**Hand-over after the customer visit: oil headlamp for bicycles**

The customer is a cycle wholesaler. Its riders want a traditional oil-burning headlamp, with a wick and a lens, for unlit roads where they cannot count on batteries. It will take 50,000 a year.

What the lamp must do:

- Burn colza or similar heavy lamp oil for 5 hours on one fill, with the ordinary half-inch (12.7 mm) flat wick.
- Show at least 40 mm of clear glass to the front, a red light to the left and a green one to the right.
- Stay alight in wind and rain, and be lit at the roadside in a breeze.
- Let bare fingers set the flame while it burns: 60 °C at most where they touch.
- Come apart for filling and cleaning without tools. Nothing may work loose on the road.
- Ride over setts. Flame and lens must be cushioned up to a steady 2 g, and the beam may not nod by more than 2 degrees.

It goes on the flat upright lamp arm that bicycles already carry, 25 x 3 mm or 1 x 1/8 inch. Some older arms are only 20 mm wide. It should push on and pull off by hand with 20 to 50 N.

Limits, with the lamp closed: 135 mm high, 90 mm wide, and 140 mm long at its longest. Empty mass 350 g at most.

The works cost should stay under 12 euros. The customer will compare us with cheap imports, so this matters more to him than a rich finish.

The maker is a lamp works in thin sheet metal. It has no foundry, and bench labour is its dearest item: pieces must go together without filing or fitting.

The designer's answer:

**What the flame and the road ask**

I allow 9 ml of oil an hour for a half-inch wick, an estimate to be tested. Five hours take 45 ml. The heat is 9 ml x 0.91 g/ml x 37.5 kJ/g in an hour, or 85 W. The heaviest load reckoned here is the hand: up to 50 N pushes the lamp onto its arm or pulls it off, through whatever joins the two.

**Oil, flame and light**

1. **A broad, shallow font under the body.** It measures 65.5 x 61 x 25 mm, about 70 x 66 over its seam. It holds 67 ml to the fill mark, under 15 ml of air. The wick's loop lies 4 mm above the floor and leaves about 11 ml, so 56 ml can burn. A font no wider than the 50 x 42 mm body would need some 63 ml even for 5 hours, hence 32 mm of depth. The wick would then lift thick oil 7 mm further as the font empties.

2. **A toothed winder.** Two star wheels on a 3 mm shaft bite 0.8 mm into the wick. They drive it at a radius of 3.2 mm, so a turn moves it 20 mm. The squeezed wick holds its own setting. The shaft is nickel silver, which conducts heat poorly, and carries the knob outside the left wall.

3. **The font slides on.** A twist fitting would swing the shaft through the side wall. Instead the font rises into the body, with the shaft in a slot, and slides back 5 mm. Four hooks then ride on the body's runners. A leaf catch drops in front of one hook and blocks the way back.

4. **One optical axis, 31 mm above the font.** A spherical reflector of 19.5 mm radius, centred on the flame, sends rearward light back through it. The 54 mm lens shows 49 mm of clear glass. Its focal length of 53 mm puts the flame near its focus, for a broad beam. It sits in a hinged door. Coloured side glasses give the markers, and the left one opens as a sheltered place for a match.

5. **Crossed arches over the chimney.** Eight 3.5 mm holes low in the body let air in. The inner baffle is open at front and rear, the hood at its sides, so neither gust nor rain has a straight path down to the flame.

**Keeping the beam level on setts**

6. **Two equal links.** A rigid bracket has no travel at all. A single swinging arm with 19 mm of travel would have to be 19 / tan 2° = 540 mm long to keep within 2 degrees. Two parallel links, 36 mm long and 46 mm apart, swing from 48 to 12 degrees below level. Travel is 36 x (sin 48° - sin 12°) = 19.3 mm. A spring of 0.9 mm wire, at 0.87 N/mm, carries the lamp.

7. **Metal stops.** One pressing hangs in the socket and stops the lower link both ways. On a bump its tie catches the link 9 mm from the socket's pivot. At 50 N the link's two 3 mm legs see 50 x 27 / 5.3 = 255 MPa, against a yield of 415.

8. **A socket with a bowed leaf.** Guides 25.6 mm apart keep a 25 mm arm upright. The arm flattens a 0.3 mm spring leaf by about 1.5 mm and is held by friction, so there is no screw to lose.

**What 12 euros allows**

9. **Tinned steel for the shell.** Brass would solder as well but costs several times as much per kilogram. I keep it for the burner, filler, baffle, reflector, door rim and knob. Most of the shell is 0.4 mm sheet and most of the bracket 0.8 mm. With no foundry, the socket is a wrapped, lock-seamed pressing.

**Making it at 50,000 a year**

- Body, baffle, flap, slide, wick tube, strap, clasps, socket and link stop: progressive dies. Each keeps one thickness, with holes clear of bends.
- Back, font cups, cone, door rim, window frames, reflector and burner cups: blanked and drawn, in soft grades with round corners.
- Hood: notched in a die, arched on rolls, its edges then curled. The arch must unroll flat.
- Catches, clip and grip leaf: hard strip bent on a multi-slide, with wide bends.
- Collar and filler cap: turned from brass bar.
- Winder shaft and hinge pins: cut and headed from wire. Knob: coined, then drilled. Star wheels and filler washer: die-cut. Suspension spring: coiled.
- Links and lens ring: bent wire. The links' inside bend radius is 2 mm.
- Finish: tin or phosphate under stoved japan on most steel pieces, nickel on the door rim and the reflector's face. The baffle stays bare, as I expect about 280 °C there.

**Bought:** lens, side glasses, wick, wadding and rivets.

**Order of assembly**

1. Rivet the hood catch to the body, clinch and solder the cone, solder on the back and pin the hood. Japan this shell and stove it below the solder's melting point.
2. Rivet on the door catch, font catch and window clip; clinch the baffle and reflector.
3. Close the clasps on the links and thread the stop through the lower one. Close the strap's sleeves and rivet the strap through back and body.
4. Rivet the leaf into the socket, close the socket on links and stop, and hook in the spring.
5. Fit the side glasses, the window and the glazed door.
6. Press stars and knob onto the shaft and solder the burner round it. Solder up the font and test it for leaks.
7. Wind in the wick, pack the wadding round it through the filler, fit the filler cap and slide the font home.

Rivets, a clinched rim and clinched tabs carry bracket, cone and reflector, so none of them hangs on solder alone.

**Check against the brief**

- Five hours: to be tested with the wadding in. Without it the estimated consumption gives 56 / 9 = 6.2 h; burn rate to be tested. The wadding may cost at most 56 - 45 = 11 ml of that oil, also to be tested.
- Half-inch wick: met; the tube is 13 mm wide inside.
- Clear glass: met, 49 mm against 40. Red left, green right: met.
- Wind, rain and roadside lighting: to be tested.
- Knob at 60 °C: estimated near 50 °C, to be tested.
- No tools for filling and cleaning: met; font, filler cap, door, window and hood all open by hand. Nothing loose: not shown. The font is blocked by its catch, but whether the door catch and the socket's grip outlast a jolt must be worked out, then tested on the road.
- 2 g: estimated 2.2 g, to be tested. There is no rubber buffer, so a kerb still bottoms it. That blow on link and stop may pass 50 N and has to be worked out.
- Nod: the links hold the beam level while the load keeps the pivots' play taken up to one side. The sleeves are curled close, to 0.1 mm a side. That play is 0.4 / (46 x cos 48°), or 0.7 degrees either way at worst, so a hard rebound could cross 1.5 degrees; with the 0.15 mm of the lamp's other pivots it would be 2.2. On a bump the socket may rock on the arm against its leaf, so the 2 degrees are not yet shown; the rocking must be worked out with the new leaf, then tested.
- Arms: missed in part. Arms of 25 and 25.4 mm have 0.6 and 0.2 mm of room; the customer must tell us their tolerance. A 20 mm arm goes in, but the lamp can lean sideways on it by over 15 degrees. A pressed adapter must fill (25.6 - 20 - 0.6) / 2 = 2.5 mm on each side, one more piece to make. How the socket holds it against a pull of 50 N, and what grip it leaves the leaf, has still to be worked out.
- 20 to 50 N: missed at the low end, on an estimate of 14 to 45 N; to be tested. The leaf needs a softer, deeper bow, to be worked out and tried on dry and oily arms, as it evens out their thickness but not their friction; a stiffer one alone would raise 45 N to 45 x 20 / 14 = 64 N.
- Size: met, 121 mm high, 80 mm wide, and 114 to 125 mm long through the travel, against 135, 90 and 140.
- Mass: met as modelled, 310 g against 350. Wadding and adapter must share the other 40 g.
- Works cost: not costed; pieces and labour must be priced against the 12 euros before release. It decides the steel shell and the pressed bracket.
- No filing or fitting: not shown; tolerances must be added up against the 0.1 mm play of rivet holes and soldered seats.

One weak spot must go. The lamp must stay upright, as the wick tube is open, and a fallen bicycle could spill oil over the flame. So the font is packed with cotton wadding round the wick, loosely enough that the winder still moves it. How much it takes is to be found by tests lying down, with a change of wick and for the full five hours.

Weak spots still open:

- Nothing guides the font once it is 5 mm forward; the instructions must tell the rider to hold it.
- The door catch may release at as little as 4.6 N. If the door pulls harder in a jolt, the catch needs a steeper nose.
- The leaf catches' rivets stand only about 2 mm from an edge; their tear-out load is to be worked out.
- The link stop's lasting set under a hard push is still to be measured. Its tie takes up to 50 x 36 / 9 = 200 N; if it stretches or bends, it needs thicker sheet.

For the buyer: the model that follows does not yet have the new leaf or the adapter. It also leaves out the wadding, which has no shape of its own and still has its tests to pass. All three hold up its release.

design.py (build123d, millimetres) builds the pieces and their assembly, and ends with product, the parts list, where each made piece names the folder of its shop programs. Its other words: bodies: what moves as one, the first standing still; joins: how the copies of a body hold; joints: a tree, each at 0 in the pose drawn; after: joints that move first; holds_by: the pair that keeps a setting, or hand, or load; stops: copies that meet at the end of a range; loops: pins that close a linkage; couples: gears, screws, belts and cables; springs: their two ends; order: each copy with the way it comes from, and how far; show: about six seconds of the product at work; comes_out: pulls right out; window: a spring in windows of both bodies; bends: pressed aside as the other moves; in_place: wound, tied or threaded where it sits; limbs: a latch, tab or flap that bends as part of its piece; yearly: how many are made in a year; spec: the ratings, loads, sizes and flows of such a product. Part 1 of 2:

FILE: design.py
"""Oil-burning bicycle headlamp of japanned pressed steel. The bracket faces -y, the lens +y."""
from math import asin, cos, degrees, pi, radians, sin, tan

from build123d import *


# Stock and forming; radii are those of the sheet's middle
T, DOOR_T, BRACKET_T = 0.4, 0.6, 0.8  # sheet of the lamp, of the front and flap, and of the bracket
FOLD_R, DRAW_R, LUG_R = 0.6, 1.0, 1.2
PLAY, TIGHT = 0.1, 0.1  # of rivet holes and soldered seats; of press fits on a knurl
RUN, GAP = 0.15, 0.4  # play a side in pivots, and between stampings that pass each other
CURL, SLEEVE_CURL = 270, 300  # degrees of a hinge's knuckle and of a link's sleeve
TAB_W, TAB_L = 4, 1.6  # clinched tabs
RIVET_D, SMALL_RIVET_D, SMALL_RIVET_PITCH = 2, 1.5, 4.5
PIN_D, PIN_HEAD_D, PIN_HEAD_L = 1.5, 1.5, 0.4  # the head in diameters of its pin
PIN_OUT = DOOR_T + PIN_D / 2 + RUN
CLIP_T, CLIP_W, CLIP_R, CLIP_HOLE, CLIP_END = 0.25, 9, 1.15, 4, 2  # leaf catches
CLIP_ARM, CLIP_FLANK, CLIP_LEAD = 2.3, 1.5, 2  # the nose reaches a millimetre over what it holds

# Font
FONT_W, FONT_D, FONT_H, FONT_CORNER, TOP_ROUND, BOTTOM_ROUND = 65.5, 61, 25, 15, 9, 10.5
SEAM_Z, SEAM_FLAT, SEAM_R = 14, 0.5, 0.9
SLIDE_W, SLIDE_TRAVEL = 42.6, 5  # pushed so far forward, the font's hooks leave the runners and it is lowered out
HOOK_PITCH, HOOK_W, HOOK_H, HOOK_FOLD, HOOK_BEVEL = 24, 4, 8, 100, 2.5  # lean and bevels guide the rising font
HOOK_NOSE, HOOK_RAMP = 4.2, 2  # the ramps draw up a font that is offered 2 low
FONT_CATCH_W, FONT_CATCH_H, FONT_CATCH_ARM, FONT_CATCH_LIFT = SLIDE_TRAVEL - 2 * GAP, 22, 12.5, 8  # lift in degrees
FONT_CATCH_FLANKS, FONT_CATCH_TAB, NOTCH_H = (4.8, 2.6), (4.5, 1.5), 10

# Body; heights from the top of the font
BACK_W, BODY_D, SHOULDER_H, SHOULDER_R, TOP_W, TOP_H = 50, 42, 56.5, 1.4, 37.5, 63.5
AXIS_H, MID_Y = 31, BODY_D / 2  # the flame's centre
WALL = BACK_W / 2 - T
SIDE = WALL - T / 2
BODY_REAR, RUNNER_X, RUNNER_GAP, LEDGE_X, WINDER_GATE = 3, 22, 18, 11.5, 5.5
HOOK_Y, FONT_CATCH_Y = BODY_D - T - SLIDE_TRAVEL - HOOK_W - HOOK_PITCH, BODY_D - T - SLIDE_TRAVEL / 2
REAR_LUG_W, REAR_LUG_L = 8, 9  # the strap's rivets pass through these, so that no solder carries the lamp
AIR_D, AIR_H, AIR_PITCH, AIR_FRONT, AIR_SIDE = 3.5, 5, 5, 5, 3
BACK_LAP, BACK_H, DOME_D, DOME_H = 5.2, 62.5, 30, 3
SCOOP_R, SCOOP_DEPTH, SCOOP_PITCH = 7, 2.5, 51
SLOT_X, SLOT_W, SLOT_H = 20.6, 1.4, 6.5
RECESS_X, RECESS_W, RECESS_TAPER = 18.8, 4.6, 60  # the reflector's tabs lie in these, under the strap

# Hood and chimney
HOOD_PIN_D, HOOD_PIN_Y, HOOD_KNUCKLE, ROLL_W = 2, 0.8, 4.5, 27
HOOD_PIN_H = (HOOD_PIN_D + PLAY) / 2
HOOD_LEAN, HOOD_FOOT = 21, 3
BEAD_D = 1.7
HOOD_EDGE = ((18, 2), (26.5, 17), (33, 34))  # half width and height at foot, middle and crown
HOOD_FRONT, HOOD_LIP = 40.8, 2.1
HOOD_CATCH_T, HOOD_CATCH_R, HOOD_CATCH_H, HOOD_CATCH_ARM = 0.2, 0.9, 59.5, 3.3
BAFFLE_W, BAFFLE_H, BAFFLE_R, BAFFLE_FOOT, BAFFLE_TOP, BAFFLE_TABS = 31, 20.5, 5, 30, 22, 20

# Side windows
FRAME_H, FRAME_W, FRAME_RISE, FRAME_CORNER, FRAME_SKIRT, FRAME_TAPER = 34, 25, 5.5, 4, 1, 20
PANE_H, PANE_W, GLASS_H, GLASS_W, GLASS_T = 24, 16, 32.5, 23.5, 5
WINDOW_PIN_Y, WINDOW_KNUCKLE, KNUCKLE_GAP = 6.7, 8.5, 0.2
DOORWAY_H, DOORWAY_FRONT, TAB_ROOM = 28.5, 31, 6
TONGUE_Y, TONGUE_W, TONGUE_H = 13.7, 7, 5.1  # the clip's striker, at the flap's free edge
GRIP_W, GRIP_H, GRIP_Y, GRIP_LIP, GRIP_RISE = 11.5, 7.8, 19.5, 4, 2  # the open door's bezel stops on the flap's grip

# Optics
REFLECTOR_D, REFLECTOR_R, REFLECTOR_RIM, EAR_W = 34, 19.5, 1.5, 9  # centred on the flame, and sends its light back through it
MOUTH_D, CONE_D, CONE_L, BEZEL_D = 57, 62.5, 13.5, 66
THROAT_D, BEZEL_KNUCKLE, CONE_KNUCKLE = 40, 8, 4.5
BARREL_D, BARREL_L, APERTURE_D = 56.6, 11, 49
NECK_D, NECK_Z, NECK_L = 55, 6.5, 3.4  # a bead that the lens passes and its ring snaps over, 54.6 inside
LENS_D, LENS_RIM, LENS_FACE_D, LENS_FRONT, LENS_REAR = 54, 2, 48, 9, 3  # double-convex, focused on the flame
RING_WIRE, RING_R, RING_ARC = 2, 26.8, 345
DOOR_PIN_X = DRAW_R - (BEZEL_D - DOOR_T) / 2
HINGE_FLAT = DOOR_PIN_X + PIN_OUT + GAP  # both rims are cut flat for the hinge
CATCH_T, CATCH_W, CATCH_TIP_W, CATCH_TAB, CATCH_FLARE = 0.4, 9, 6, 2.5, 105
CATCH_R, CATCH_HOOK, CATCH_RAMP, CATCH_LEAD = 1.8, 50, 45, 1.2  # the nose over the bezel's rim, and its lead-in
RIVET_Y, CATCH_ROOT, CATCH_LIFT, CATCH_PRELOAD = 37, 2, 7, 3  # lift and preload in degrees
DOOR_SWING, WINDOW_SWING, HOOD_SWING = 190, 141, 126  # until each meets the lamp

# Filler; its place is from the burner
FILLER_X, FILLER_Y, FILLER_D, FILLER_H, FILLER_EDGE = 13, -13.5, 13, 7, 0.4  # the cap's rim is knurled
THREAD_D, THREAD_PITCH, SPIGOT_L, LEAD_IN, RELIEF_D, RELIEF_L = 10, 1, 6, 0.7, 8.5, 2  # M10 x 1
COLLAR_D, COLLAR_L, FLANGE_T, COUNTERSINK = 12, 6, 0.8, 0.2  # its foot is the fill mark: 67 ml of oil under 15 of air
WASHER_BORE, WASHER_T, WASHER_SQUEEZE = 9.5, 1, 0.1  # it stays on the cap, in the thread's relief
SEAT_H = FLANGE_T + WASHER_T - WASHER_SQUEEZE

# Burner; heights from the top of the font
CAP_T, CAP_D, CAP_H, CAP_R = 0.6, 20.5, 11.5, 1.5
VENT_D, VENT_Y, DRAIN_D = 1, 5, 3  # the vent opens through the font's roof, above the oil
WICK_W, WICK_T, WICK_L = 12.7, 2, 102  # 1/2 inch flat wick
WICK_PROUD, WICK_BEND, WICK_LOOP, WICK_LOW = 1, 1.5, 17, 5.4
TUBE_W, TUBE_R, TUBE_TOP, TUBE_DIP = 13, 0.8, AXIS_H - 8, 2  # takes the 1/2 inch wick
STAR_D, STAR_ROOT_D, STAR_T, STAR_POINTS, STAR_PITCH, STAR_SLOT = 8, 5.8, 0.8, 12, 6, (7.5, 1.4)
SHAFT_D, SHAFT_H, SHAFT_BACK = 3, 6, 4.2
KNOB_D, KNOB_L, KNOB_X, KNOB_EDGE, KNURLS, KNURL_DEPTH = 14, 5, -38, 0.2, 72, 0.3
SHAFT_L, KNOB_BORE_L = 53, 3.5  # the shaft is knurled under knob and stars
SHAFT_X = KNOB_X - KNOB_BORE_L + SHAFT_L / 2
TUBE_SEAT = TUBE_W + 2 * T + PLAY, WICK_T + 2 * T + PLAY, TUBE_R + (T + PLAY) / 2
SHELL_D, SHELL_H = CAP_D - 2 * CAP_T - PLAY, SHAFT_H - SHAFT_D / 2 - RUN

# Bracket
ARM_PULL = 50  # newtons, at most, that slide the socket on or off the bicycle's arm; the links and their stops carry them
STRAP_H, STRAP_W, STRAP_L, STRAP_CORNER, STRAP_HOLE_D = 35, 43, 40, 4.5, 32
STRAP_WAIST, WAIST_R, STRAP_RIVETS = 40, 60, (36, 30)
SLEEVE_W, SLEEVE_PITCH = 28, 46
WIRE_D, LINK_L, LINK_DROOP, LINK_WAIST, LINK_R, LINK_SLANT = 3, 36, 48, 25.4, 3.5, 45
LINK_START = (-PLAY, 0, 0)  # the wire's ends butt in the strap's sleeve
BUMP = 36  # degrees that the links swing
LINK_RUN = 0.1  # play a side in the links' sleeves, closer than in other pivots, so that the beam nods less than 2 degrees
SLEEVE_R = (WIRE_D + BRACKET_T) / 2 + LINK_RUN
CLASP_T, CLASP_L, CLASP_RISE, CLASP_RAMP, CLASP_WRAP = 0.5, 13.5, 0.5, 30, 260
LOWER_CLASP_L, LOWER_CLASP_AT = 9, 20  # how far from the socket's pivot the spring pulls
LOBE_R, LOBE_TIP, SIDE_LOBE_R, SIDE_LOBE_X = 5.5, 11, 2.3, 6.3
SOCKET_D, SOCKET_H, SOCKET_RAMP, SEAM_LAP = 8, 29.5, 7, 1.6
GUIDE_L, GUIDE_H, GUIDE_Z, GUIDE_LAND = 18, 5.2, -2.5, 1  # 25.6 apart, for a bicycle's flat lamp arm of 25 x 3 or 1 x 1/8 inch
LEAF_T, LEAF_W, LEAF_CORNER, LEAF_TOP = 0.3, 27.5, 4, 18
LEAF_WAIST, LEAF_SHOULDER = 25, 9  # it lies between the guides
LEAF_SPAN, LEAF_BOW, LEAF_RADII, LEAF_PRELOAD = (-13.5, 16), 5, (2, 9, 2), 2  # the arm flattens the bow by 1.5
LEAF_FOOT, LEAF_RIVET_Z, LEAF_RIVET_PITCH = -20, -17, 18
HEM_W, HEM_L, HEM_Z, HEM_R = 10, 3, 14.7, 0.85  # the link stop hangs in it; it is closed above the socket's mouth
STOP_TOP, STOP_BAR, STRUT_W, STRUT_AT = 17, 5.5, 7, 23  # rebound stop; how far along the lower link it bears
TIE_W, TIE_LEAN, TIE_HEAD_W, TIE_HEAD_L, TIE_AT = 12, 17.5, 31.4, 6, 9  # bump stop, nearly square to the link it catches
LUG_W, LUG_GAP, LUG_FOLD, LUG_EYE, LUG_END, EYE_D, EYE_PITCH = 12, 1, 75, 3.6, 3.4, 3.2, 4.8  # spring anchors
SPRING_D, SPRING_WIRE, SPRING_COILS, SPRING_FREE = 9, 0.9, 14, 30.5  # free length over the hooks


def polar(length, angle):
    return Vector(length, 0).rotate(Axis.Z, angle)


def route(start, heading, *moves):
    """A line of straights (a length) and bends (degrees to the left, radius)."""
    at, way = Vector(start), polar(1, heading)
    with BuildLine() as line:
        for move in moves:
            leg = JernArc(at, way, move[1], move[0]) if isinstance(move, tuple) else Line(at, at + way * move)
            at, way = leg @ 1, leg % 1
    return line.edges()


def corners(radius, *points):
    """A line through points, with rounded corners."""
    with BuildLine() as line:
        FilletPolyline(*points, radius=radius)
    return line.edges()


def strip(plane, width, thickness, line):
    """Sheet bent along a line, half its width to each side of the plane."""
    with BuildPart() as bent:
        with BuildSketch(plane):
            trace(line, thickness)
        extrude(amount=width / 2, both=True)
    return bent.part


def wrap(angle, radius, closed, before):
    """A bend that is closed after fitting; until then it stops short, and the rest stands straight."""
    return [(angle, radius)] if closed else [(before, radius)] * bool(before) + [radians(abs(angle - before)) * radius]


def dome(diameter, height):
    with BuildPart() as cap:
        with BuildSketch(Plane.XZ):
            with BuildLine():
                Polyline((diameter / 2, 0), (0, 0), (0, height))
                TangentArc((0, height), (diameter / 2, 0), tangent=(1, 0))
            make_face()
        revolve()
    return cap.part


def hinge_pin(diameter, grip, closed):
    """A headed pin, whose tail is peened to a second head."""
    head = PIN_HEAD_D, PIN_HEAD_L
    with BuildPart() as pin:
        Cylinder(diameter / 2, grip)
        for side, (across, high) in ((1, head), (-1, head if closed else (1, PIN_HEAD_L * PIN_HEAD_D**2))):
            with BuildSketch(Plane.XY.offset(side * grip / 2)):
                Circle(across * diameter / 2)
            extrude(amount=side * high * diameter)
    return pin.part


def rivet_holes(diameter, pitch):
    with BuildSketch() as holes, GridLocations(pitch, 0, 2, 1):
        Circle((diameter + PLAY) / 2)
    return holes.sketch


# ---- Font


def font_cup(height, rounding, *rim):
    with BuildPart() as cup:
        with BuildSketch() as floor:
            RectangleRounded(FONT_W - 2 * rounding, FONT_D - 2 * rounding, FONT_CORNER - rounding)
        extrude(amount=T)
        with BuildSketch(Plane.XZ):
            wall = height - rounding - DRAW_R - T / 2
            trace(route((FONT_W / 2 - rounding, T / 2), 0, (90, rounding - T / 2), wall, (-90, DRAW_R), *rim), T)
        sweep(path=floor.wire())
    return cup.part


def make_font_bottom():
    return font_cup(SEAM_Z, BOTTOM_ROUND, SEAM_FLAT)


def tube_opening(vent=VENT_D):
    """The seat of the wick tube, and the vent beside it."""
    with BuildSketch() as opening:
        RectangleRounded(*TUBE_SEAT)
        with Locations((0, VENT_Y)):
            Circle(vent / 2)
    return opening.sketch


def font_holes():
    """Seen from below, as the top is drawn upside down."""
    with BuildSketch() as holes:
        add(tube_opening(DRAIN_D))
        with Locations((-FILLER_X, FILLER_Y)):
            Circle((COLLAR_D + PLAY) / 2)
    return holes.sketch


def make_font_top(closed=True):
    with BuildPart() as top:
        add(font_cup(FONT_H - SEAM_Z, TOP_ROUND, SEAM_FLAT, *wrap(CURL, SEAM_R, closed, 90)))
        extrude(font_holes(), T, mode=Mode.SUBTRACT)
    return top.part


def font_hook():
    """An upright plate whose nose rides on a runner, and whose foot stops on the runner's end."""
    t = BRACKET_T
    foot = route((SLIDE_W / 2, t / 2), 0, t, (HOOK_FOLD, LUG_R))
    root, up = foot[-1] @ 1, foot[-1] % 1
    sole = (T + PLAY - root.Y - up.X * t / 2) / up.Y
    with BuildPart() as hook:
        add(strip(Plane.XZ.offset(-HOOK_W / 2), HOOK_W, t, foot))
        with BuildSketch(Plane((root.X, 0, root.Y), (0, 1, 0), (up.Y, 0, -up.X))) as plate:
            Polygon((HOOK_W, 0), (HOOK_W, HOOK_H), (-HOOK_NOSE, HOOK_H), (-HOOK_NOSE, sole + HOOK_RAMP), (HOOK_RAMP - HOOK_NOSE, sole),
                    (-t, sole), (-t, t), (0, t), (0, 0), align=None)
            chamfer(plate.vertices().group_by(Axis.Y)[-1], HOOK_BEVEL)
        extrude(amount=t / 2, both=True)
    return hook.part


def make_font_slide():
    with BuildPart() as slide:
        with Locations([(0, HOOK_Y + y) for y in (0, HOOK_PITCH)]):
            add(font_hook())
        mirror(about=Plane.YZ)
        with BuildSketch():
            with Locations((0, HOOK_Y)):
                Rectangle(SLIDE_W, HOOK_PITCH + HOOK_W, align=(Align.CENTER, Align.MIN))
            for x, y, d in ((0, 0, CAP_D), (FILLER_X, FILLER_Y, FILLER_D)):
                with Locations((x, MID_Y + y)):
                    Circle(d / 2 + PLAY, mode=Mode.SUBTRACT)
        extrude(amount=BRACKET_T)
    return slide.part


def make_font_catch():
    """The rising hook lifts its nose, which then drops square in front of that hook until a finger pulls the tab."""
    (flank, lead), (reach, tip), end = FONT_CATCH_FLANKS, FONT_CATCH_TAB, SMALL_RIVET_PITCH / 2 + CLIP_END
    line = route((end, CLIP_T / 2), 180, end + FONT_CATCH_ARM, (30, CLIP_R), flank, (-75, CLIP_R), lead,
                 (-45, CLIP_R), reach, (-90, CLIP_R), tip, (135, CLIP_R), 2 * CLIP_T)
    with BuildPart() as catch:
        add(strip(Plane.YZ, FONT_CATCH_W, CLIP_T, line))
        extrude(Rot(Z=90) * rivet_holes(SMALL_RIVET_D, SMALL_RIVET_PITCH), CLIP_T, mode=Mode.SUBTRACT)
    return catch.part


# ---- Filler


def make_collar():
    with BuildPart() as collar:
        for d, height in ((FILLER_D, FLANGE_T), (COLLAR_D, FLANGE_T - COLLAR_L)):
            with BuildSketch():
                Circle(d / 2)
            extrude(amount=height)
        with Locations((0, 0, FLANGE_T)):
            CounterSinkHole(THREAD_D / 2, THREAD_D / 2 + COUNTERSINK, counter_sink_angle=90)
    return collar.part


def make_fibre_washer():
    with BuildPart() as washer:
        with BuildSketch():
            Circle(FILLER_D / 2)
            Circle(WASHER_BORE / 2, mode=Mode.SUBTRACT)
        extrude(amount=WASHER_T)
    return washer.part


def make_filler_cap():
    with BuildPart() as cap:
        for d, low, high in ((THREAD_D, -SPIGOT_L, -RELIEF_L), (RELIEF_D, -RELIEF_L, 0), (FILLER_D, 0, FILLER_H)):
            with BuildSketch(Plane.XY.offset(low)):
                Circle(d / 2)
            extrude(amount=high - low)
        chamfer(cap.edges().sort_by(Axis.Z)[0], LEAD_IN)
        chamfer(cap.edges().sort_by(Axis.Z)[-1], FILLER_EDGE)
    return cap.part


# ---- Burner

SHELL_LINE, CAP_LINE = [corners(CAP_R, (0, floor), ((d - CAP_T) / 2, floor), ((d - CAP_T) / 2, rim))
                        for d, floor, rim in ((SHELL_D, CAP_T / 2, SHELL_H), (CAP_D, CAP_H - CAP_T / 2, 0))]


def burner_cup(line):
    with BuildPart() as cup:
        with BuildSketch(Plane.XZ):
            trace(line, CAP_T)
        revolve()
        extrude(tube_opening(), CAP_H, mode=Mode.SUBTRACT)
    return cup.part


def make_burner_shell():
    """It catches oil that creeps out of the wick, and drains it back through the vent."""
    return burner_cup(SHELL_LINE)


def make_burner_cap():
    with BuildPart() as cap:
        add(burner_cup(CAP_LINE))
        with BuildSketch(Plane.YZ), Locations((-SHAFT_BACK, 0)):  # two notches hold the shaft down on the shell's rim
            SlotCenterToCenter(2 * SHAFT_H, SHAFT_D + 2 * RUN, rotation=90)
        extrude(amount=CAP_D, both=True, mode=Mode.SUBTRACT)
    return cap.part


def make_wick_tube():
    flat, edge = TUBE_W + T - 2 * TUBE_R, WICK_T + T - 2 * TUBE_R
    turn = (90, TUBE_R), edge, (90, TUBE_R)
    with BuildPart() as tube:
        with BuildSketch(Plane.XY.offset(TUBE_TOP)):
            trace(route((-PLAY / 2, (WICK_T + T) / 2), 180, (flat - PLAY) / 2, *turn, flat, *turn, (flat - PLAY) / 2), T)
        extrude(amount=-TUBE_DIP - TUBE_TOP)
        with BuildSketch(Plane.XZ), Locations((0, SHAFT_H)), GridLocations(STAR_PITCH, 0, 2, 1):
            SlotOverall(*STAR_SLOT, rotation=90)  # the stars reach through, and bite 0.8 into the wick
        extrude(amount=WICK_T, mode=Mode.SUBTRACT)
    return tube.part


def make_wick():
    top = TUBE_TOP + WICK_PROUD
    fall = top + FONT_H - WICK_LOW - 3 * WICK_BEND
    tail = WICK_L - fall - WICK_LOOP - 1.5 * pi * WICK_BEND
    with BuildPart() as wick:
        with BuildSketch(Plane.XY.offset(top)):
            RectangleRounded(WICK_W, WICK_T, TUBE_R)
        sweep(path=Plane.YZ * Wire(route((0, top), -90, fall, (-90, WICK_BEND), WICK_LOOP, (180, WICK_BEND), tail)))
    return wick.part


def teeth(count, tip_d, root_d):
    return [tuple(polar((root_d if k % 2 else tip_d) / 2, 180 * k / count))[:2] for k in range(2 * count)]


def make_star_wheel():
    with BuildPart() as star:
        with BuildSketch():
            Polygon(teeth(STAR_POINTS, STAR_D, STAR_ROOT_D), align=None)
            Circle((SHAFT_D - TIGHT) / 2, mode=Mode.SUBTRACT)
        extrude(amount=STAR_T / 2, both=True)
    return star.part


def make_winder_shaft():
    with BuildPart() as shaft:
        Cylinder(SHAFT_D / 2, SHAFT_L)
        chamfer(shaft.edges().filter_by(GeomType.CIRCLE), SHAFT_D / 10)
    return shaft.part


def make_knob():
    with BuildPart() as knob:
        with BuildSketch():
            Circle(KNOB_D / 2 + PLAY)
        extrude(amount=-KNOB_L)
        chamfer(knob.edges().filter_by(GeomType.CIRCLE), KNOB_EDGE + PLAY)
        with BuildSketch():
            Polygon(teeth(KNURLS, KNOB_D, KNOB_D - 2 * KNURL_DEPTH), align=None)
        extrude(amount=-KNOB_L, mode=Mode.INTERSECT)
        Hole((SHAFT_D - TIGHT) / 2, KNOB_BORE_L)
    return knob.part


# ---- Body


def gable(out):
    """The body's section, grown from the middle of its sheet, and run on past foot and top."""
    apex = SHOULDER_H + SIDE * (TOP_H - T / 2 - SHOULDER_H) / (SIDE - TOP_W / 2)
    with BuildSketch() as section:
        Polygon((-SIDE, -SIDE), (SIDE, -SIDE), (SIDE, SHOULDER_H), (0, apex), (-SIDE, SHOULDER_H), align=None)
        fillet(section.vertices(), SHOULDER_R)
        offset(amount=out)
    return section.sketch

def make_body():
    ledge, corner_y = TOP_H - T / 2, BODY_D - T / 2 - FOLD_R
    pin_r, relief = (PIN_D + PLAY + T) / 2, 3 * T
    doorway_rear = WINDOW_PIN_Y + pin_r - FOLD_R - T
    section = (RUNNER_X, T / 2), (SIDE, T / 2), (SIDE, SHOULDER_H), (TOP_W / 2, ledge), (LEDGE_X, ledge)
    rivets = rivet_holes(SMALL_RIVET_D, SMALL_RIVET_PITCH)
    with BuildPart() as body:
        with BuildSketch(Plane.XZ.offset(-corner_y)):  # runner, wall, shoulder and ledge
            trace(corners((FOLD_R, SHOULDER_R, FOLD_R), *section), T)
        extrude(amount=corner_y - BODY_REAR)
        add(strip(Plane.XY.offset(SHOULDER_H / 2), SHOULDER_H - 2 * relief, T, route((SIDE, corner_y), 90, (90, FOLD_R))))
        knuckle = route((BODY_REAR, ledge), 180, BODY_REAR - HOOD_PIN_Y, (-CURL, HOOD_PIN_H + T / 2))
        add(strip(Plane.YZ.offset((ROLL_W + HOOD_KNUCKLE) / 2 + GAP), HOOD_KNUCKLE, T, knuckle))
        lug = route((SIDE, BODY_REAR), -90, BODY_REAR - 1.5 * T - DRAW_R, (-90, DRAW_R), REAR_LUG_L)
        for side in (-1, 1):
            add(strip(Plane.XY.offset(STRAP_H + side * STRAP_RIVETS[1] / 2), REAR_LUG_W, T, lug))
        extrude(Plane.XZ * back_holes(), -2 * T, mode=Mode.SUBTRACT)
        with BuildSketch(), Locations([(SIDE, HOOK_Y + y) for y in (0, HOOK_PITCH)]):  # the font's hooks pass these gaps
            Rectangle(SIDE, RUNNER_GAP, align=(Align.CENTER, Align.MIN))
        extrude(amount=FOLD_R + T / 2, mode=Mode.SUBTRACT)
        with Locations((BAFFLE_W / 2, MID_Y, ledge)), GridLocations(0, BAFFLE_TABS, 1, 2):
            Box(T + GAP, TAB_W + GAP, 2 * T, mode=Mode.SUBTRACT)
        with BuildSketch(Plane.YZ), Locations((MID_Y, AXIS_H)):
            add(pane(), rotation=90)
            with GridLocations(0, FRAME_H - T, 1, 2):
                Rectangle(TAB_W + GAP, T + GAP)
        extrude(amount=BACK_W, mode=Mode.SUBTRACT)
        mirror(about=Plane.YZ)
        with BuildSketch(Plane.XZ.offset(-BODY_D)):  # front wall
            add(gable(T / 2))
            Rectangle(2 * (SIDE - FOLD_R), BACK_H, align=(Align.CENTER, Align.MIN), mode=Mode.INTERSECT)
            with Locations((0, AXIS_H)):
                Circle(THROAT_D / 2, mode=Mode.SUBTRACT)
            with Locations((0, AIR_H)), GridLocations(AIR_PITCH, 0, AIR_FRONT, 1):
                Circle(AIR_D / 2, mode=Mode.SUBTRACT)
            with Locations((0, HOOD_CATCH_H - CLIP_HOLE)):
                add(rivets, mode=Mode.SUBTRACT)
        extrude(amount=T)
        with BuildSketch(Plane.YZ):  # right wall: the door catch's rivets, air holes
            with Locations((RIVET_Y, AXIS_H)):
                add(rivets, rotation=90)
            with Locations((MID_Y, AIR_H)), GridLocations(AIR_PITCH, 0, AIR_SIDE, 1):
                Circle(AIR_D / 2)
        extrude(amount=BACK_W, mode=Mode.SUBTRACT)
        with BuildSketch(Plane.YZ):  # left wall: lighting doorway, the rivets that window clip and font catch share, the winder's slot
            with Locations((doorway_rear, AXIS_H)):
                RectangleRounded(DOORWAY_FRONT - doorway_rear, DOORWAY_H, T, align=(Align.MIN, Align.CENTER))
            with Locations((MID_Y, AXIS_H)):
                RectangleRounded(TAB_ROOM, FRAME_H + 2 * GAP, T)
            with Locations((FONT_CATCH_Y, FONT_CATCH_H)):
                add(rivets, rotation=90)
            with Locations((MID_Y - SHAFT_BACK + SLIDE_TRAVEL, SHAFT_H)):
                SlotCenterPoint((-SLIDE_TRAVEL / 2, 0), (0, 0), SHAFT_D + 4 * GAP)
                SlotCenterPoint((0, -SHAFT_H), (0, 0), WINDER_GATE)
        extrude(amount=-BACK_W, mode=Mode.SUBTRACT)
        with BuildSketch(Plane.YZ.offset(FOLD_R - SIDE)), Locations((BODY_D, 0)):  # notch for the font catch's nose
            RectangleRounded(2 * (BODY_D - FONT_CATCH_Y + GAP) + FONT_CATCH_W, 2 * NOTCH_H, T)
        extrude(amount=-BACK_W, mode=Mode.SUBTRACT)
        knuckle = route((-SIDE, doorway_rear), 90, T, (90, FOLD_R), PIN_OUT + T / 2 - FOLD_R, (CURL, pin_r))
        for side in (-1, 1):
            add(strip(Plane.XY.offset(AXIS_H + side * (WINDOW_KNUCKLE + KNUCKLE_GAP)), WINDOW_KNUCKLE, T, knuckle))
    return body.part


def back_form(inset):
    """What the back's outside encloses, or, inset by the sheet, its inside."""
    with BuildPart() as form:
        with BuildSketch(Plane.XZ.offset(-BACK_LAP)):
            add(gable(1.5 * T - inset))
        extrude(amount=BACK_LAP - inset)
        fillet(form.edges().group_by(Axis.Y)[0], DRAW_R + T / 2 - inset)
        with Locations(Plane.XZ.offset(-inset)):
            with Locations((0, STRAP_H)):
                add(dome(DOME_D, DOME_H))
            with Locations((0, TOP_H)), GridLocations(SCOOP_PITCH, 0, 2, 1):  # hollowed shoulders
                r = SCOOP_R + inset * tan(pi / 8)
                Cone(r - SCOOP_DEPTH - T, r + SCOOP_DEPTH + T, 2 * (SCOOP_DEPTH + T), mode=Mode.SUBTRACT)
        with BuildSketch(Plane.XZ.offset(-inset)), Locations((0, AXIS_H)), GridLocations(2 * RECESS_X, 0, 2, 1):
            RectangleRounded(RECESS_W, SLOT_H - GAP, DRAW_R)
        extrude(amount=-T, taper=RECESS_TAPER, mode=Mode.SUBTRACT)
    return form.part


def back_holes():
    with BuildSketch() as holes:
        with Locations((0, AXIS_H)), GridLocations(2 * SLOT_X, 0, 2, 1):
            RectangleRounded(SLOT_W, SLOT_H, T / 2)
        with Locations((0, STRAP_H)), GridLocations(*STRAP_RIVETS, 2, 2):
            Circle((RIVET_D + PLAY) / 2)
    return holes.sketch


def make_back():
    with BuildPart() as back:
        add(back_form(0))
        add(back_form(T), mode=Mode.SUBTRACT)
        split(bisect_by=Plane.XY.offset(2 * PLAY))
        split(bisect_by=Plane.XY.offset(BACK_H), keep=Keep.BOTTOM)
        extrude(Plane.XZ * back_holes(), -2 * T, mode=Mode.SUBTRACT)
    return back.part


DISH_SLOPE = degrees(asin((REFLECTOR_D / 2 - REFLECTOR_RIM) / (REFLECTOR_R + DRAW_R)))
DISH_LINE = route((REFLECTOR_D / 2, 0), 180, REFLECTOR_RIM, (DISH_SLOPE, DRAW_R), (-DISH_SLOPE, REFLECTOR_R))
REFLECTOR_Y, EAR_X = MID_Y - REFLECTOR_R - (DISH_LINE[-1] @ 1).Y, SLOT_X - SLOT_W / 2 + T


def ear_line(depth):
    return corners(DRAW_R, (-EAR_X, -depth), (-EAR_X, 0), (EAR_X, 0), (EAR_X, -depth))


def make_reflector(closed=True):
    """The shoulders of its ears stand on the back, and their tabs are clinched inward through its slots."""
    with BuildPart() as reflector:
        add(strip(Plane.XZ, EAR_W, T, ear_line(REFLECTOR_Y - T)))
        with Locations((0, 0, 2 * T - REFLECTOR_Y)), PolarLocations(EAR_X, 2):
            add(clinch(T, closed))
        Hole((REFLECTOR_D - REFLECTOR_RIM) / 2)
        with BuildSketch(Plane.XZ):
            trace(DISH_LINE, T)
        revolve()
    return reflector.part


def clinch(sheet, closed):
    """A tab that passes down through a sheet and is bent over toward -x."""
    return strip(Plane.XZ, TAB_W, T, route((0, 0), -90, sheet - T / 2, *wrap(-90, T, closed, 0), TAB_L + T - sheet))


def make_baffle(closed=True):
    with BuildPart() as baffle:
        add(strip(Plane.XZ, BAFFLE_FOOT, T, corners(BAFFLE_R, (0, BAFFLE_H), (BAFFLE_W / 2, BAFFLE_H), (BAFFLE_W / 2, 0))))
        with BuildSketch(Plane.YZ):
            Polygon((0, 0), (BAFFLE_FOOT / 2, 0), (BAFFLE_TOP / 2, BAFFLE_H - BAFFLE_R), align=None)
            mirror(about=Plane.YZ)
            Rectangle(BAFFLE_TOP, 3 * BAFFLE_H)
        extrude(amount=BAFFLE_W, mode=Mode.INTERSECT)
        with Locations((BAFFLE_W / 2, 0)), GridLocations(0, BAFFLE_TABS, 1, 2):
            add(clinch(T, closed))
        mirror(about=Plane.YZ)
    return baffle.part


def make_hood(closed=True):
    """An arch with curled edges, from the hinge's roll to a lip that snaps under the hood catch."""
    roll_r, lean = (HOOD_PIN_D + T) / 2 + RUN, polar(1, HOOD_LEAN)
    start = lean * roll_r
    end = Vector(HOOD_FRONT - HOOD_LIP - DRAW_R * lean.X, T / 2 - HOOD_PIN_H + DRAW_R * (1 + lean.Y))
    front_foot = HOOD_FOOT + (start.Y - end.Y) / lean.X
    radius = (end.X - start.X + (HOOD_FOOT + front_foot) * lean.Y) / 2 / lean.X
    roll = route(start, HOOD_LEAN - 90, *wrap(-CURL, roll_r, closed, -HOOD_LEAN))
    arch = route(start, HOOD_LEAN + 90, HOOD_FOOT, (-180 - 2 * HOOD_LEAN, radius), front_foot, (90 + HOOD_LEAN, DRAW_R), HOOD_LIP)
    margin = 0 if closed else pi * (BEAD_D - T) - BEAD_D / 3  # the metal that is curled into the bead
    foot, middle, crown = [(x + margin, z) for x, z in HOOD_EDGE]
    with BuildSketch(Plane.XZ) as outline:
        with BuildLine():
            ThreePointArc(foot, middle, crown)
            Polyline(crown, (0, crown[1]), (0, foot[1]), foot)
        make_face()
        mirror(about=Plane.YZ)
        Rectangle(ROLL_W, ROLL_W)
    trim = extrude(outline.sketch, 2 * BODY_D, both=True)
    inside = strip(Plane.YZ, 2 * BACK_W, BEAD_D - T - 2 * PLAY, arch) & trim  # its inner face ends at the curls' centres
    rims = inside.faces().sort_by(SortBy.AREA)[-2].edges().filter_by(GeomType.LINE, reverse=True)
    with BuildPart() as hood:
        add(strip(Plane.YZ, 2 * BACK_W, T, roll + arch))
        add(trim, mode=Mode.INTERSECT)
        for edge in Wire.combine(rims) if closed else []:
            for radius, mode in ((BEAD_D / 2, Mode.ADD), (BEAD_D / 2 - T, Mode.SUBTRACT)):
                with BuildSketch(Plane(edge @ 0, z_dir=edge % 0)):
                    Circle(radius)
                sweep(path=edge, mode=mode)
    return hood.part


def make_hood_pin(closed=True):
    return hinge_pin(HOOD_PIN_D, ROLL_W + 2 * (GAP + HOOD_KNUCKLE), closed)


# ---- Side windows; z points out of the wall


def frame_form(inset):
    """What the window frame's outside encloses, or, inset by the sheet, its inside."""
    with BuildPart() as form:
        with BuildSketch():
            RectangleRounded(FRAME_H - 2 * inset, FRAME_W - 2 * inset, FRAME_CORNER - inset)
        extrude(amount=FRAME_SKIRT)
        extrude(form.faces().sort_by(Axis.Z)[-1], FRAME_RISE - FRAME_SKIRT - inset, taper=FRAME_TAPER)
        fillet(form.edges().group_by(Axis.Z)[-1], DRAW_R + T - inset)
    return form.part


def pane():
    with BuildSketch() as opening:
        RectangleRounded(PANE_H, PANE_W, FRAME_CORNER / 2)
    return opening.sketch


def make_window_frame(closed=True):
    with BuildPart() as frame:
        add(frame_form(0))
        add(frame_form(T), mode=Mode.SUBTRACT)
        extrude(pane(), FRAME_RISE, mode=Mode.SUBTRACT)
        with PolarLocations((FRAME_H - T) / 2, 2):
            add(clinch(DOOR_T, closed))  # on the thinner right wall the tabs are pressed 0.2 further home
    return frame.part


def make_side_glass():
    with BuildPart() as glass:
        with BuildSketch():
            RectangleRounded(GLASS_H, GLASS_W, FRAME_CORNER)
        extrude(amount=GLASS_T, taper=FRAME_TAPER)
    return glass.part


def make_window_flap():
    t, striker = DOOR_T, TONGUE_Y - DOOR_T / 2
    knuckle = route((-FRAME_W / 2, t / 2), 180, MID_Y - FRAME_W / 2 - WINDOW_PIN_Y, (-CURL, PIN_OUT - t / 2))
    root = FRAME_W / 2 - t, t / 2
    tongue = corners(DRAW_R, root, (striker, t / 2), (striker, TONGUE_H))
    grip = corners(DRAW_R, root, (GRIP_Y, t / 2), (GRIP_Y, GRIP_H), (GRIP_Y + GRIP_LIP, GRIP_H))
    with BuildPart() as flap:
        with BuildSketch():
            RectangleRounded(FRAME_H, FRAME_W, FRAME_CORNER)
            add(pane(), mode=Mode.SUBTRACT)
            with GridLocations(FRAME_H, 0, 2, 1):
                Rectangle(2 * T + GAP, TAB_W + GAP, mode=Mode.SUBTRACT)
        extrude(amount=t)
        add(strip(Plane.YZ, WINDOW_KNUCKLE, t, knuckle))
        add(strip(Plane.YZ.offset(FONT_CATCH_H - AXIS_H), TONGUE_W, t, tongue))
        add(strip(Plane.YZ.offset(GRIP_RISE), GRIP_W, t, grip))
    return flap.part


def make_window_pin(closed=True):
    return hinge_pin(PIN_D, 3 * WINDOW_KNUCKLE + 2 * KNUCKLE_GAP, closed)


def leaf_catch(t, r, *arm):
    """A riveted foot, an arm, and a nose with a lead-in to each side."""
    line = route((CLIP_HOLE + CLIP_END, t / 2), 180, *arm, (45, r), CLIP_FLANK, (-90, r), CLIP_LEAD)
    with BuildPart() as clip:
        add(strip(Plane.YZ, CLIP_W, t, line))
        extrude(Pos(0, CLIP_HOLE) * rivet_holes(SMALL_RIVET_D, SMALL_RIVET_PITCH), t, mode=Mode.SUBTRACT)
    return clip.part


def make_spring_clip():
    return leaf_catch(CLIP_T, CLIP_R, CLIP_END + CLIP_HOLE - CLIP_R - CLIP_T / 2, (-90, CLIP_R), CLIP_ARM)


def make_hood_catch():
    return leaf_catch(HOOD_CATCH_T, HOOD_CATCH_R, CLIP_END + CLIP_HOLE + HOOD_CATCH_ARM)


# ---- Front; z points along the beam


def cone_line(reach, closed):
    throat, front = Vector(THROAT_D / 2, DOOR_T / 2), CONE_L - DOOR_T / 2
    flare = corners(2 * DRAW_R, throat, throat + (TAB_L, 0), (MOUTH_D / 2, front), (reach, front))
    return flare + route(throat, 180, (180, (T + DOOR_T) / 2) if closed else (90, T + DOOR_T), DRAW_R)


def make_cone(closed=True):
    knuckle = route((HINGE_FLAT, CONE_L - DOOR_T / 2), 180, HINGE_FLAT - DOOR_PIN_X, *wrap(CURL, PIN_OUT - DOOR_T / 2, closed, 0))
    with BuildPart() as cone:
        with BuildSketch(Plane.XZ):
            trace(cone_line(CONE_D / 2, closed), DOOR_T)
        revolve()
        split(bisect_by=Plane.YZ.offset(HINGE_FLAT))
        with GridLocations(0, BEZEL_KNUCKLE + CONE_KNUCKLE + 2 * KNUCKLE_GAP, 1, 2):
            add(strip(Plane.XZ, CONE_KNUCKLE, DOOR_T, knuckle))
    return cone.part


def bezel_line(skirt, closed):
    """The barrel is drawn straight, and its bead is rolled in over a mandrel before it is glazed."""
    rim, barrel, shoulder, front = (BEZEL_D - DOOR_T) / 2, BARREL_D / 2, DOOR_T / 2, BARREL_L + DOOR_T / 2
    bead = [(barrel, NECK_Z - NECK_L / 2), (NECK_D / 2, NECK_Z), (barrel, NECK_Z + NECK_L / 2)] if closed else []
    return corners(DRAW_R, (rim, -skirt), (rim, shoulder), (barrel, shoulder), *bead, (barrel, front), (0, front))


def make_bezel(closed=True):
    knuckle = route((HINGE_FLAT + GAP, DOOR_T / 2), 180, HINGE_FLAT + GAP - DOOR_PIN_X, (90, DRAW_R),
                    PIN_OUT + DOOR_T / 2 - DRAW_R, *wrap(CURL, (PIN_D - TIGHT + DOOR_T) / 2, closed, 0))
    with BuildPart() as bezel:
        with BuildSketch(Plane.XZ):
            trace(bezel_line(PIN_OUT, closed), DOOR_T)
        revolve()
        Hole(APERTURE_D / 2)
        split(bisect_by=Plane.YZ.offset(HINGE_FLAT))
        if closed:
            add(strip(Plane.XZ, BEZEL_KNUCKLE, DOOR_T, knuckle))
        else:  # until it is curled, the knuckle is a tongue of the round skirt
            half = degrees(BEZEL_KNUCKLE / BEZEL_D)
            with BuildSketch(Plane.XZ.rotated((0, 0, -half))):
                trace(knuckle, DOOR_T)
            revolve(revolution_arc=2 * half)
    return bezel.part


def make_lens():
    with BuildPart() as lens:
        with BuildSketch():
            Circle(LENS_D / 2)
        extrude(amount=-LENS_RIM)
        add(dome(LENS_FACE_D, LENS_FRONT))
        with Locations((0, 0, -LENS_RIM)):
            add(dome(LENS_FACE_D, -LENS_REAR))
    return lens.part


def make_lens_ring():
    with BuildPart() as ring:
        with BuildSketch(Plane.XZ), Locations((RING_R, 0)):
            Circle(RING_WIRE / 2)
        revolve(revolution_arc=RING_ARC)
    return ring.part


def make_door_pin(closed=True):
    return hinge_pin(PIN_D, BEZEL_KNUCKLE + 2 * (CONE_KNUCKLE + 2 * KNUCKLE_GAP), closed)


def make_door_catch():
    corner = Vector((BEZEL_D - DOOR_T) / 2 - DRAW_R - WALL, BODY_D + CONE_L + DOOR_T / 2 - DRAW_R - RIVET_Y)  # of the bezel's rim
    rim = corner - polar(CATCH_R - DRAW_R - (CATCH_T + DOOR_T) / 2, CATCH_HOOK) + (CATCH_R, 0)
    arm = corners(CATCH_R, (CATCH_T / 2, -CLIP_END), (CATCH_T / 2, BODY_D - RIVET_Y), rim - (0, CLIP_END), rim)
    nose = route(rim, 90, (CATCH_HOOK, CATCH_R), CATCH_T, (-CATCH_HOOK - CATCH_RAMP, CATCH_R), CATCH_LEAD,
                 (CATCH_RAMP - CATCH_FLARE, CATCH_R), CATCH_TAB)
    with BuildPart() as catch:
        add(strip(Plane.XY, CATCH_W, CATCH_T, arm + nose))
        tip = catch.part.bounding_box().max.X
        with BuildSketch(Plane.XZ):  # the thumb tab tapers
            Polygon((rim.X + CATCH_T, CATCH_W / 2), (tip, CATCH_TIP_W / 2), (tip, CATCH_W / 2), align=None)
            mirror(about=Plane.XZ)
        extrude(amount=-BODY_D, mode=Mode.SUBTRACT)
        with Locations(Plane.YZ), GridLocations(0, SMALL_RIVET_PITCH, 1, 2):
            Hole((SMALL_RIVET_D + PLAY) / 2)
    return catch.part


# ---- Bracket


def sleeves(closed):
    """A plate in y = 0 whose ends are curled toward -y round the links."""
    curl = wrap(SLEEVE_CURL, SLEEVE_R, closed, 90 - LINK_DROOP)
    with BuildPart() as plate:
        add(strip(Plane.YZ, SLEEVE_W, BRACKET_T, route((0, 0), 90, SLEEVE_PITCH / 2, *curl)))
        mirror(about=Plane.XY)
    return plate.part


def make_strap(closed=True):
    with BuildPart() as strap:
        with BuildSketch(Plane.XZ):
            RectangleRounded(STRAP_W, STRAP_L, STRAP_CORNER)
            with GridLocations(STRAP_WAIST + 2 * WAIST_R, 0, 2, 1):
                Circle(WAIST_R, mode=Mode.SUBTRACT)
            with GridLocations(*STRAP_RIVETS, 2, 2):
                Circle((RIVET_D + PLAY) / 2, mode=Mode.SUBTRACT)
        extrude(amount=BRACKET_T / 2, both=True)
        add(sleeves(closed))
        with Locations(Plane.XZ):  # opening for the back's dome
            Hole(STRAP_HOLE_D / 2)
    return strap.part


def link_moves():
    turn, run = (90 + LINK_SLANT, LINK_R), polar(1, LINK_SLANT)
    slant = ((SLEEVE_W - LINK_WAIST) / 2 + LINK_R * (2 * run.X - 1)) / run.Y
    waist = LINK_L - 2 * (LINK_R * (1 + 2 * run.Y) + slant * run.X)
    leg = turn, slant, (-LINK_SLANT, LINK_R), waist, (-LINK_SLANT, LINK_R), slant, turn
    return SLEEVE_W / 2 - PLAY, *leg, SLEEVE_W, *leg, SLEEVE_W / 2 - PLAY


def make_link():
    with BuildPart() as link:
        with BuildSketch(Plane(LINK_START, z_dir=(1, 0, 0))):
            Circle(WIRE_D / 2)
        sweep(path=Wire(route(LINK_START, 180, *link_moves())))
    return link.part


def band(length, t, closed):
    """A plate across a link's waist, wrapped round both wires."""
    r = (WIRE_D + t) / 2
    onto = Vector(LINK_WAIST / 2, 0) + polar(r, 90 + CLASP_RAMP)
    ramp = corners(r, (0, CLASP_RISE), (onto.X - (onto.Y - CLASP_RISE) / tan(radians(CLASP_RAMP)), CLASP_RISE), onto)
    with BuildPart() as plate:
        add(strip(Plane.XZ, length, t, ramp + route(onto, CLASP_RAMP, *wrap(-CLASP_WRAP, r, closed, -90 - CLASP_RAMP))))
        mirror(about=Plane.YZ)
    return plate.part


def make_lower_clasp(closed=True):  # short, so that the tie passes it, with two eyes for the spring's hook
    with BuildPart() as clasp:
        add(band(LOWER_CLASP_L, BRACKET_T, closed))
        with GridLocations(EYE_PITCH, 0, 2, 1):
            Hole(EYE_D / 2)
    return clasp.part

def make_clasp(closed=True):
    with BuildPart() as clasp:
        add(band(CLASP_L, CLASP_T, closed))
        with BuildSketch(Plane.XY.offset(CLASP_RISE)):
            with GridLocations(0, 2 * (LOBE_TIP - LOBE_R), 1, 2):
                Circle(LOBE_R)
            with GridLocations(2 * SIDE_LOBE_X, CLASP_L, 2, 2):
                Circle(SIDE_LOBE_R)
        extrude(amount=CLASP_T / 2, both=True)
    return clasp.part


def make_socket(closed=True):
    """Sleeves toward -y; the wings wrap round toward +y and hook together in a lock seam, the rib."""
    t, r, layer, flat = BRACKET_T, SOCKET_D / 2 - BRACKET_T, BRACKET_T + PLAY / 2, SLEEVE_W / 2
    near, rib = r - GUIDE_LAND, SEAM_LAP / 2 + 2 * layer
    inner = flat + GUIDE_LAND, (-90, near), t + GUIDE_LAND, (-90, r), flat + SEAM_LAP / 2
    outer = flat + GUIDE_LAND, (90, near), t + GUIDE_LAND, (90, r), flat - rib - t
    joggle = (-90, t), 3 * layer - 2 * t, (90, t), rib - t + SEAM_LAP / 2
    lock = (180, layer), SEAM_LAP
    with BuildPart() as socket:
        add(strip(Plane.XY, SOCKET_H + 2 * SOCKET_RAMP, t, route((flat, 0), 0, GUIDE_LAND, (90, near))))
        with BuildSketch(Plane.XZ.offset(-near)), Locations((flat + r, SOCKET_H / 2)):  # the plate widens into the wings
            Rectangle(near, 2 * SOCKET_RAMP, align=(Align.CENTER, Align.MIN))
        with BuildLine():
            Helix(4 * SOCKET_RAMP, 2 * SOCKET_RAMP, near, (flat + GUIDE_LAND, near, SOCKET_H / 2), lefthand=True)
        sweep(is_frenet=True, mode=Mode.SUBTRACT)
        mirror(about=Plane.XY, mode=Mode.INTERSECT)
        mirror(about=Plane.YZ)
        add(strip(Plane.XY, SOCKET_H, t, route((0, 0), 0, *outer, *joggle, *lock) + route((0, 0), 180, *inner, *lock)))
        add(sleeves(closed))
        with BuildSketch(Plane.XZ):  # guides and hem are cut from the plate, behind the leaf
            with Locations((flat, GUIDE_Z)):
                Rectangle(GUIDE_H + 2.5 * t, GUIDE_L + 2 * t, align=(Align.MAX, Align.CENTER))
            mirror(about=Plane.YZ)
            with Locations((0, HEM_Z)):
                Rectangle(HEM_W + 2 * t, HEM_L + pi * HEM_R + t, align=(Align.CENTER, Align.MAX))
            with Locations((0, LEAF_RIVET_Z)):
                add(rivet_holes(RIVET_D, LEAF_RIVET_PITCH))
        extrude(amount=t / 2, both=True, mode=Mode.SUBTRACT)
        for side in (-1, 1):
            add(strip(Plane.XY.offset(GUIDE_Z), GUIDE_L, t, route((side * flat, 0), 90 + side * 90, (-side * 90, t), GUIDE_H)))
        add(strip(Plane.YZ, HEM_W, t, route((0, HEM_Z), -90, *wrap(-180, HEM_R, closed, -90), HEM_L)))
    return socket.part


def link_point(droop, along, above):
    """A place on the lower link, from the middle of the link stop's plate."""
    return Vector(BRACKET_T - SLEEVE_R, -SLEEVE_PITCH / 2) + polar(along, 180 - droop) + polar(above, 90 - droop)


def finger(width, tip, lean):
    bend = (0, tip.Y - tip.X / tan(radians(lean)))
    return strip(Plane.YZ, width, BRACKET_T, corners(LUG_R, (0, STOP_TOP), bend, tip))


LUG_LINE = route((0, STOP_TOP), 90, LUG_GAP, (LUG_FOLD, LUG_R), LUG_EYE + LUG_END)
LUG_EYES = Location(Plane.YZ.from_local_coords(LUG_LINE[-1] @ 1), (LUG_FOLD - 90, 0, 0)) * Pos(0, LUG_END)


def make_link_stop():
    """Two struts butt on the lower link at rebound; a tie passes through the link, and its cross head catches it on a bump."""
    t = BRACKET_T
    butt, neck = link_point(LINK_DROOP, STRUT_AT, WIRE_D / 2 + t), link_point(LINK_DROOP - BUMP, TIE_AT, -WIRE_D / 2 - PLAY)
    with BuildPart() as stop:
        with Locations((0, 0, STOP_TOP - STOP_BAR / 2)):
            Box(SLEEVE_W, t, STOP_BAR)
        with GridLocations(SLEEVE_W - STRUT_W, 0, 2, 1):
            add(finger(STRUT_W, butt, LINK_DROOP))
        add(finger(TIE_W, neck, TIE_LEAN))
        add(strip(Plane.YZ, TIE_HEAD_W, t, route(neck, -90 - TIE_LEAN, TIE_HEAD_L)))
        add(strip(Plane.YZ, LUG_W, t, LUG_LINE))
        with Locations(LUG_EYES), GridLocations(EYE_PITCH, 0, 2, 1):  # the spring's hook is threaded through both
            Cylinder(EYE_D / 2, 2 * t, mode=Mode.SUBTRACT)
        with Locations((0, 0, HEM_Z)):
            Box(HEM_W + GAP, t, HEM_R + t / 2 + PLAY / 2, align=(Align.CENTER, Align.CENTER, Align.MAX), mode=Mode.SUBTRACT)
    return stop.part


def make_grip_leaf():
    low, high = LEAF_SPAN
    bow = corners(LEAF_RADII, (0, LEAF_FOOT), (0, low), (-LEAF_BOW, (low + high) / 2), (0, high), (0, LEAF_TOP))
    with BuildPart() as leaf:
        add(strip(Plane.YZ, 2 * LEAF_W, LEAF_T, bow))
        with BuildSketch(Plane.XZ), Locations((0, LEAF_TOP)):
            for width, foot in ((LEAF_W, LEAF_SHOULDER), (LEAF_WAIST, LEAF_FOOT)):
                RectangleRounded(width, LEAF_TOP - foot, LEAF_CORNER, align=(Align.CENTER, Align.MAX))
        extrude(amount=SOCKET_D, both=True, mode=Mode.INTERSECT)
        with Locations(Plane.XZ), Locations((0, LEAF_RIVET_Z)), GridLocations(LEAF_RIVET_PITCH, 0, 2, 1):
            Hole((RIVET_D + PLAY) / 2)
    return leaf.part


def make_spring():
    hook = SPRING_D - SPRING_WIRE
    with BuildPart() as spring:
        with Locations((0, 0, SPRING_L / 2)):
            Cylinder(SPRING_D / 2, SPRING_L - 2 * hook)
        with Locations(Plane.XZ), Locations((0, hook / 2), (0, SPRING_L - hook / 2)):
            Torus(hook / 2, SPRING_WIRE / 2)
    return spring.part


def make_rivet(diameter, grip):
    with BuildPart() as rivet:
        with BuildSketch():
            Circle(diameter / 2)
        extrude(amount=-grip)
        add(dome(1.75 * diameter, 0.6 * diameter))
        mirror(about=Plane.XY.offset(-grip / 2))
    return rivet.part


# Places in the lamp
FOOT = Vector(0, 0, FONT_H)
BURNER = FOOT + (0, MID_Y, 0)
FILLER = BURNER + (FILLER_X, FILLER_Y, 0)
FLAME = BURNER + (0, 0, AXIS_H)
WINDER = BURNER + (0, -SHAFT_BACK, SHAFT_H)
THROAT = FOOT + (0, BODY_D, AXIS_H)
DOOR = THROAT + (0, CONE_L, 0)
DOOR_PIN = DOOR + (DOOR_PIN_X, -PIN_OUT, 0)
WINDOW_PIN = FOOT + (-WALL - PIN_OUT, WINDOW_PIN_Y, AXIS_H)
FONT_CATCH = FOOT + (-WALL, FONT_CATCH_Y, FONT_CATCH_H)
HOOD_PIN = FOOT + (0, HOOD_PIN_Y, TOP_H + HOOD_PIN_H)
STRAP = FOOT + (0, -BRACKET_T / 2, STRAP_H)
PIVOTS = [STRAP + (0, -SLEEVE_R, side * SLEEVE_PITCH / 2) for side in (1, -1)]
REACH = Vector(0, -LINK_L, 0).rotate(Axis.X, LINK_DROOP)
SOCKET = STRAP + REACH - (0, 2 * SLEEVE_R, 0)
STOP = Location(SOCKET + (0, BRACKET_T, 0), (0, 0, 180))
LOWER_CLASP = Location(PIVOTS[1] + REACH * (1 - LOWER_CLASP_AT / LINK_L), (LINK_DROOP, 0, 0))
BEHIND_EYES = (BRACKET_T + SPRING_WIRE) / 2 + RUN
SPRING_FOOT = (LOWER_CLASP * Pos(Z=CLASP_RISE - BEHIND_EYES)).position
SPRING_TOP = (STOP * LUG_EYES * Pos(Z=BEHIND_EYES)).position
SPRING_L = (SPRING_TOP - SPRING_FOOT).length
FORWARD, BACKWARD, LEFT, RIGHT = (-90, 0, 0), (90, 0, 0), (0, -90, 0), (0, 90, 0)  # where a piece's z points

if __name__ == "__main__":
    link, star, frame, glass = make_link(), make_star_wheel(), make_window_frame(), make_side_glass()
    strap_rivet, leaf_rivet = [make_rivet(RIVET_D, BRACKET_T + sheet) for sheet in (2 * T, LEAF_T)]
    clip_rivet, hood_rivet, catch_rivet = [make_rivet(SMALL_RIVET_D, T + sheet) for sheet in (2 * CLIP_T, HOOD_CATCH_T, CATCH_T)]
    left, right = Location(FLAME - (WALL + DOOR_T, 0, 0), LEFT), Location(FLAME + (WALL, 0, 0), RIGHT)
    hood_catch, font_catch = Location(FOOT + (0, BODY_D, HOOD_CATCH_H), FORWARD), Location(FONT_CATCH, LEFT)
    strap_holes = GridLocations(*STRAP_RIVETS, 2, 2)
    pair, leaf_pair = [GridLocations(pitch, 0, 2, 1).locations for pitch in (SMALL_RIVET_PITCH, LEAF_RIVET_PITCH)]
    assembly = Compound(children=[
        Location(FOOT) * make_body(),  # Body-1
        Location(FOOT) * make_back(),  # Back-1
        Location(FOOT + (0, REFLECTOR_Y, AXIS_H), FORWARD) * make_reflector(),  # Reflector-1
        Location(BURNER + (0, 0, TOP_H)) * make_baffle(),  # Baffle-1
        Location(HOOD_PIN) * make_hood(),  # Hood-1
        Location(HOOD_PIN, RIGHT) * make_hood_pin(),  # Hood pin-1
        left * frame,  # Window frame-1
        right * frame,  # Window frame-2
        left * glass,  # Red glass-1
        right * glass,  # Green glass-1
        Location(FLAME - (WALL, 0, 0), LEFT) * make_window_flap(),  # Window flap-1
        Location(WINDOW_PIN) * make_window_pin(),  # Window pin-1
        font_catch * Rot(Z=-90) * make_font_catch(),  # Font catch-1
        font_catch * Pos(0, -CLIP_HOLE, CLIP_T) * make_spring_clip(),  # Spring clip-1
        *[font_catch * Pos(Z=2 * CLIP_T) * hole * clip_rivet for hole in pair],  # Clip rivet
        hood_catch * make_hood_catch(),  # Hood catch-1
        *[hood_catch * Pos(0, CLIP_HOLE, HOOD_CATCH_T) * hole * hood_rivet for hole in pair],  # Hood rivet
        Location(THROAT, FORWARD) * make_cone(),  # Cone-1
        Location(DOOR, FORWARD) * make_bezel(),  # Bezel-1
        Location(DOOR + (0, BARREL_L, 0), FORWARD) * make_lens(),  # Lens-1
        Location(DOOR + (0, BARREL_L - LENS_RIM - RING_WIRE / 2, 0), FORWARD) * make_lens_ring(),  # Lens ring-1
        Location(DOOR_PIN) * make_door_pin(),  # Door pin-1
        Location(FOOT + (WALL, RIVET_Y, AXIS_H)) * make_door_catch(),  # Door catch-1
        *[Location(FOOT + (WALL + CATCH_T, RIVET_Y, AXIS_H), RIGHT) * hole * catch_rivet for hole in pair],  # Catch rivet
        Location((0, MID_Y, 0)) * make_font_bottom(),  # Font bottom-1
        Location(BURNER, (0, 180, 0)) * make_font_top(),  # Font top-1
        Location(FOOT) * make_font_slide(),  # Font slide-1
        Location(FILLER) * make_collar(),  # Collar-1
        Location(FILLER + (0, 0, SEAT_H - WASHER_T)) * make_fibre_washer(),  # Fibre washer-1
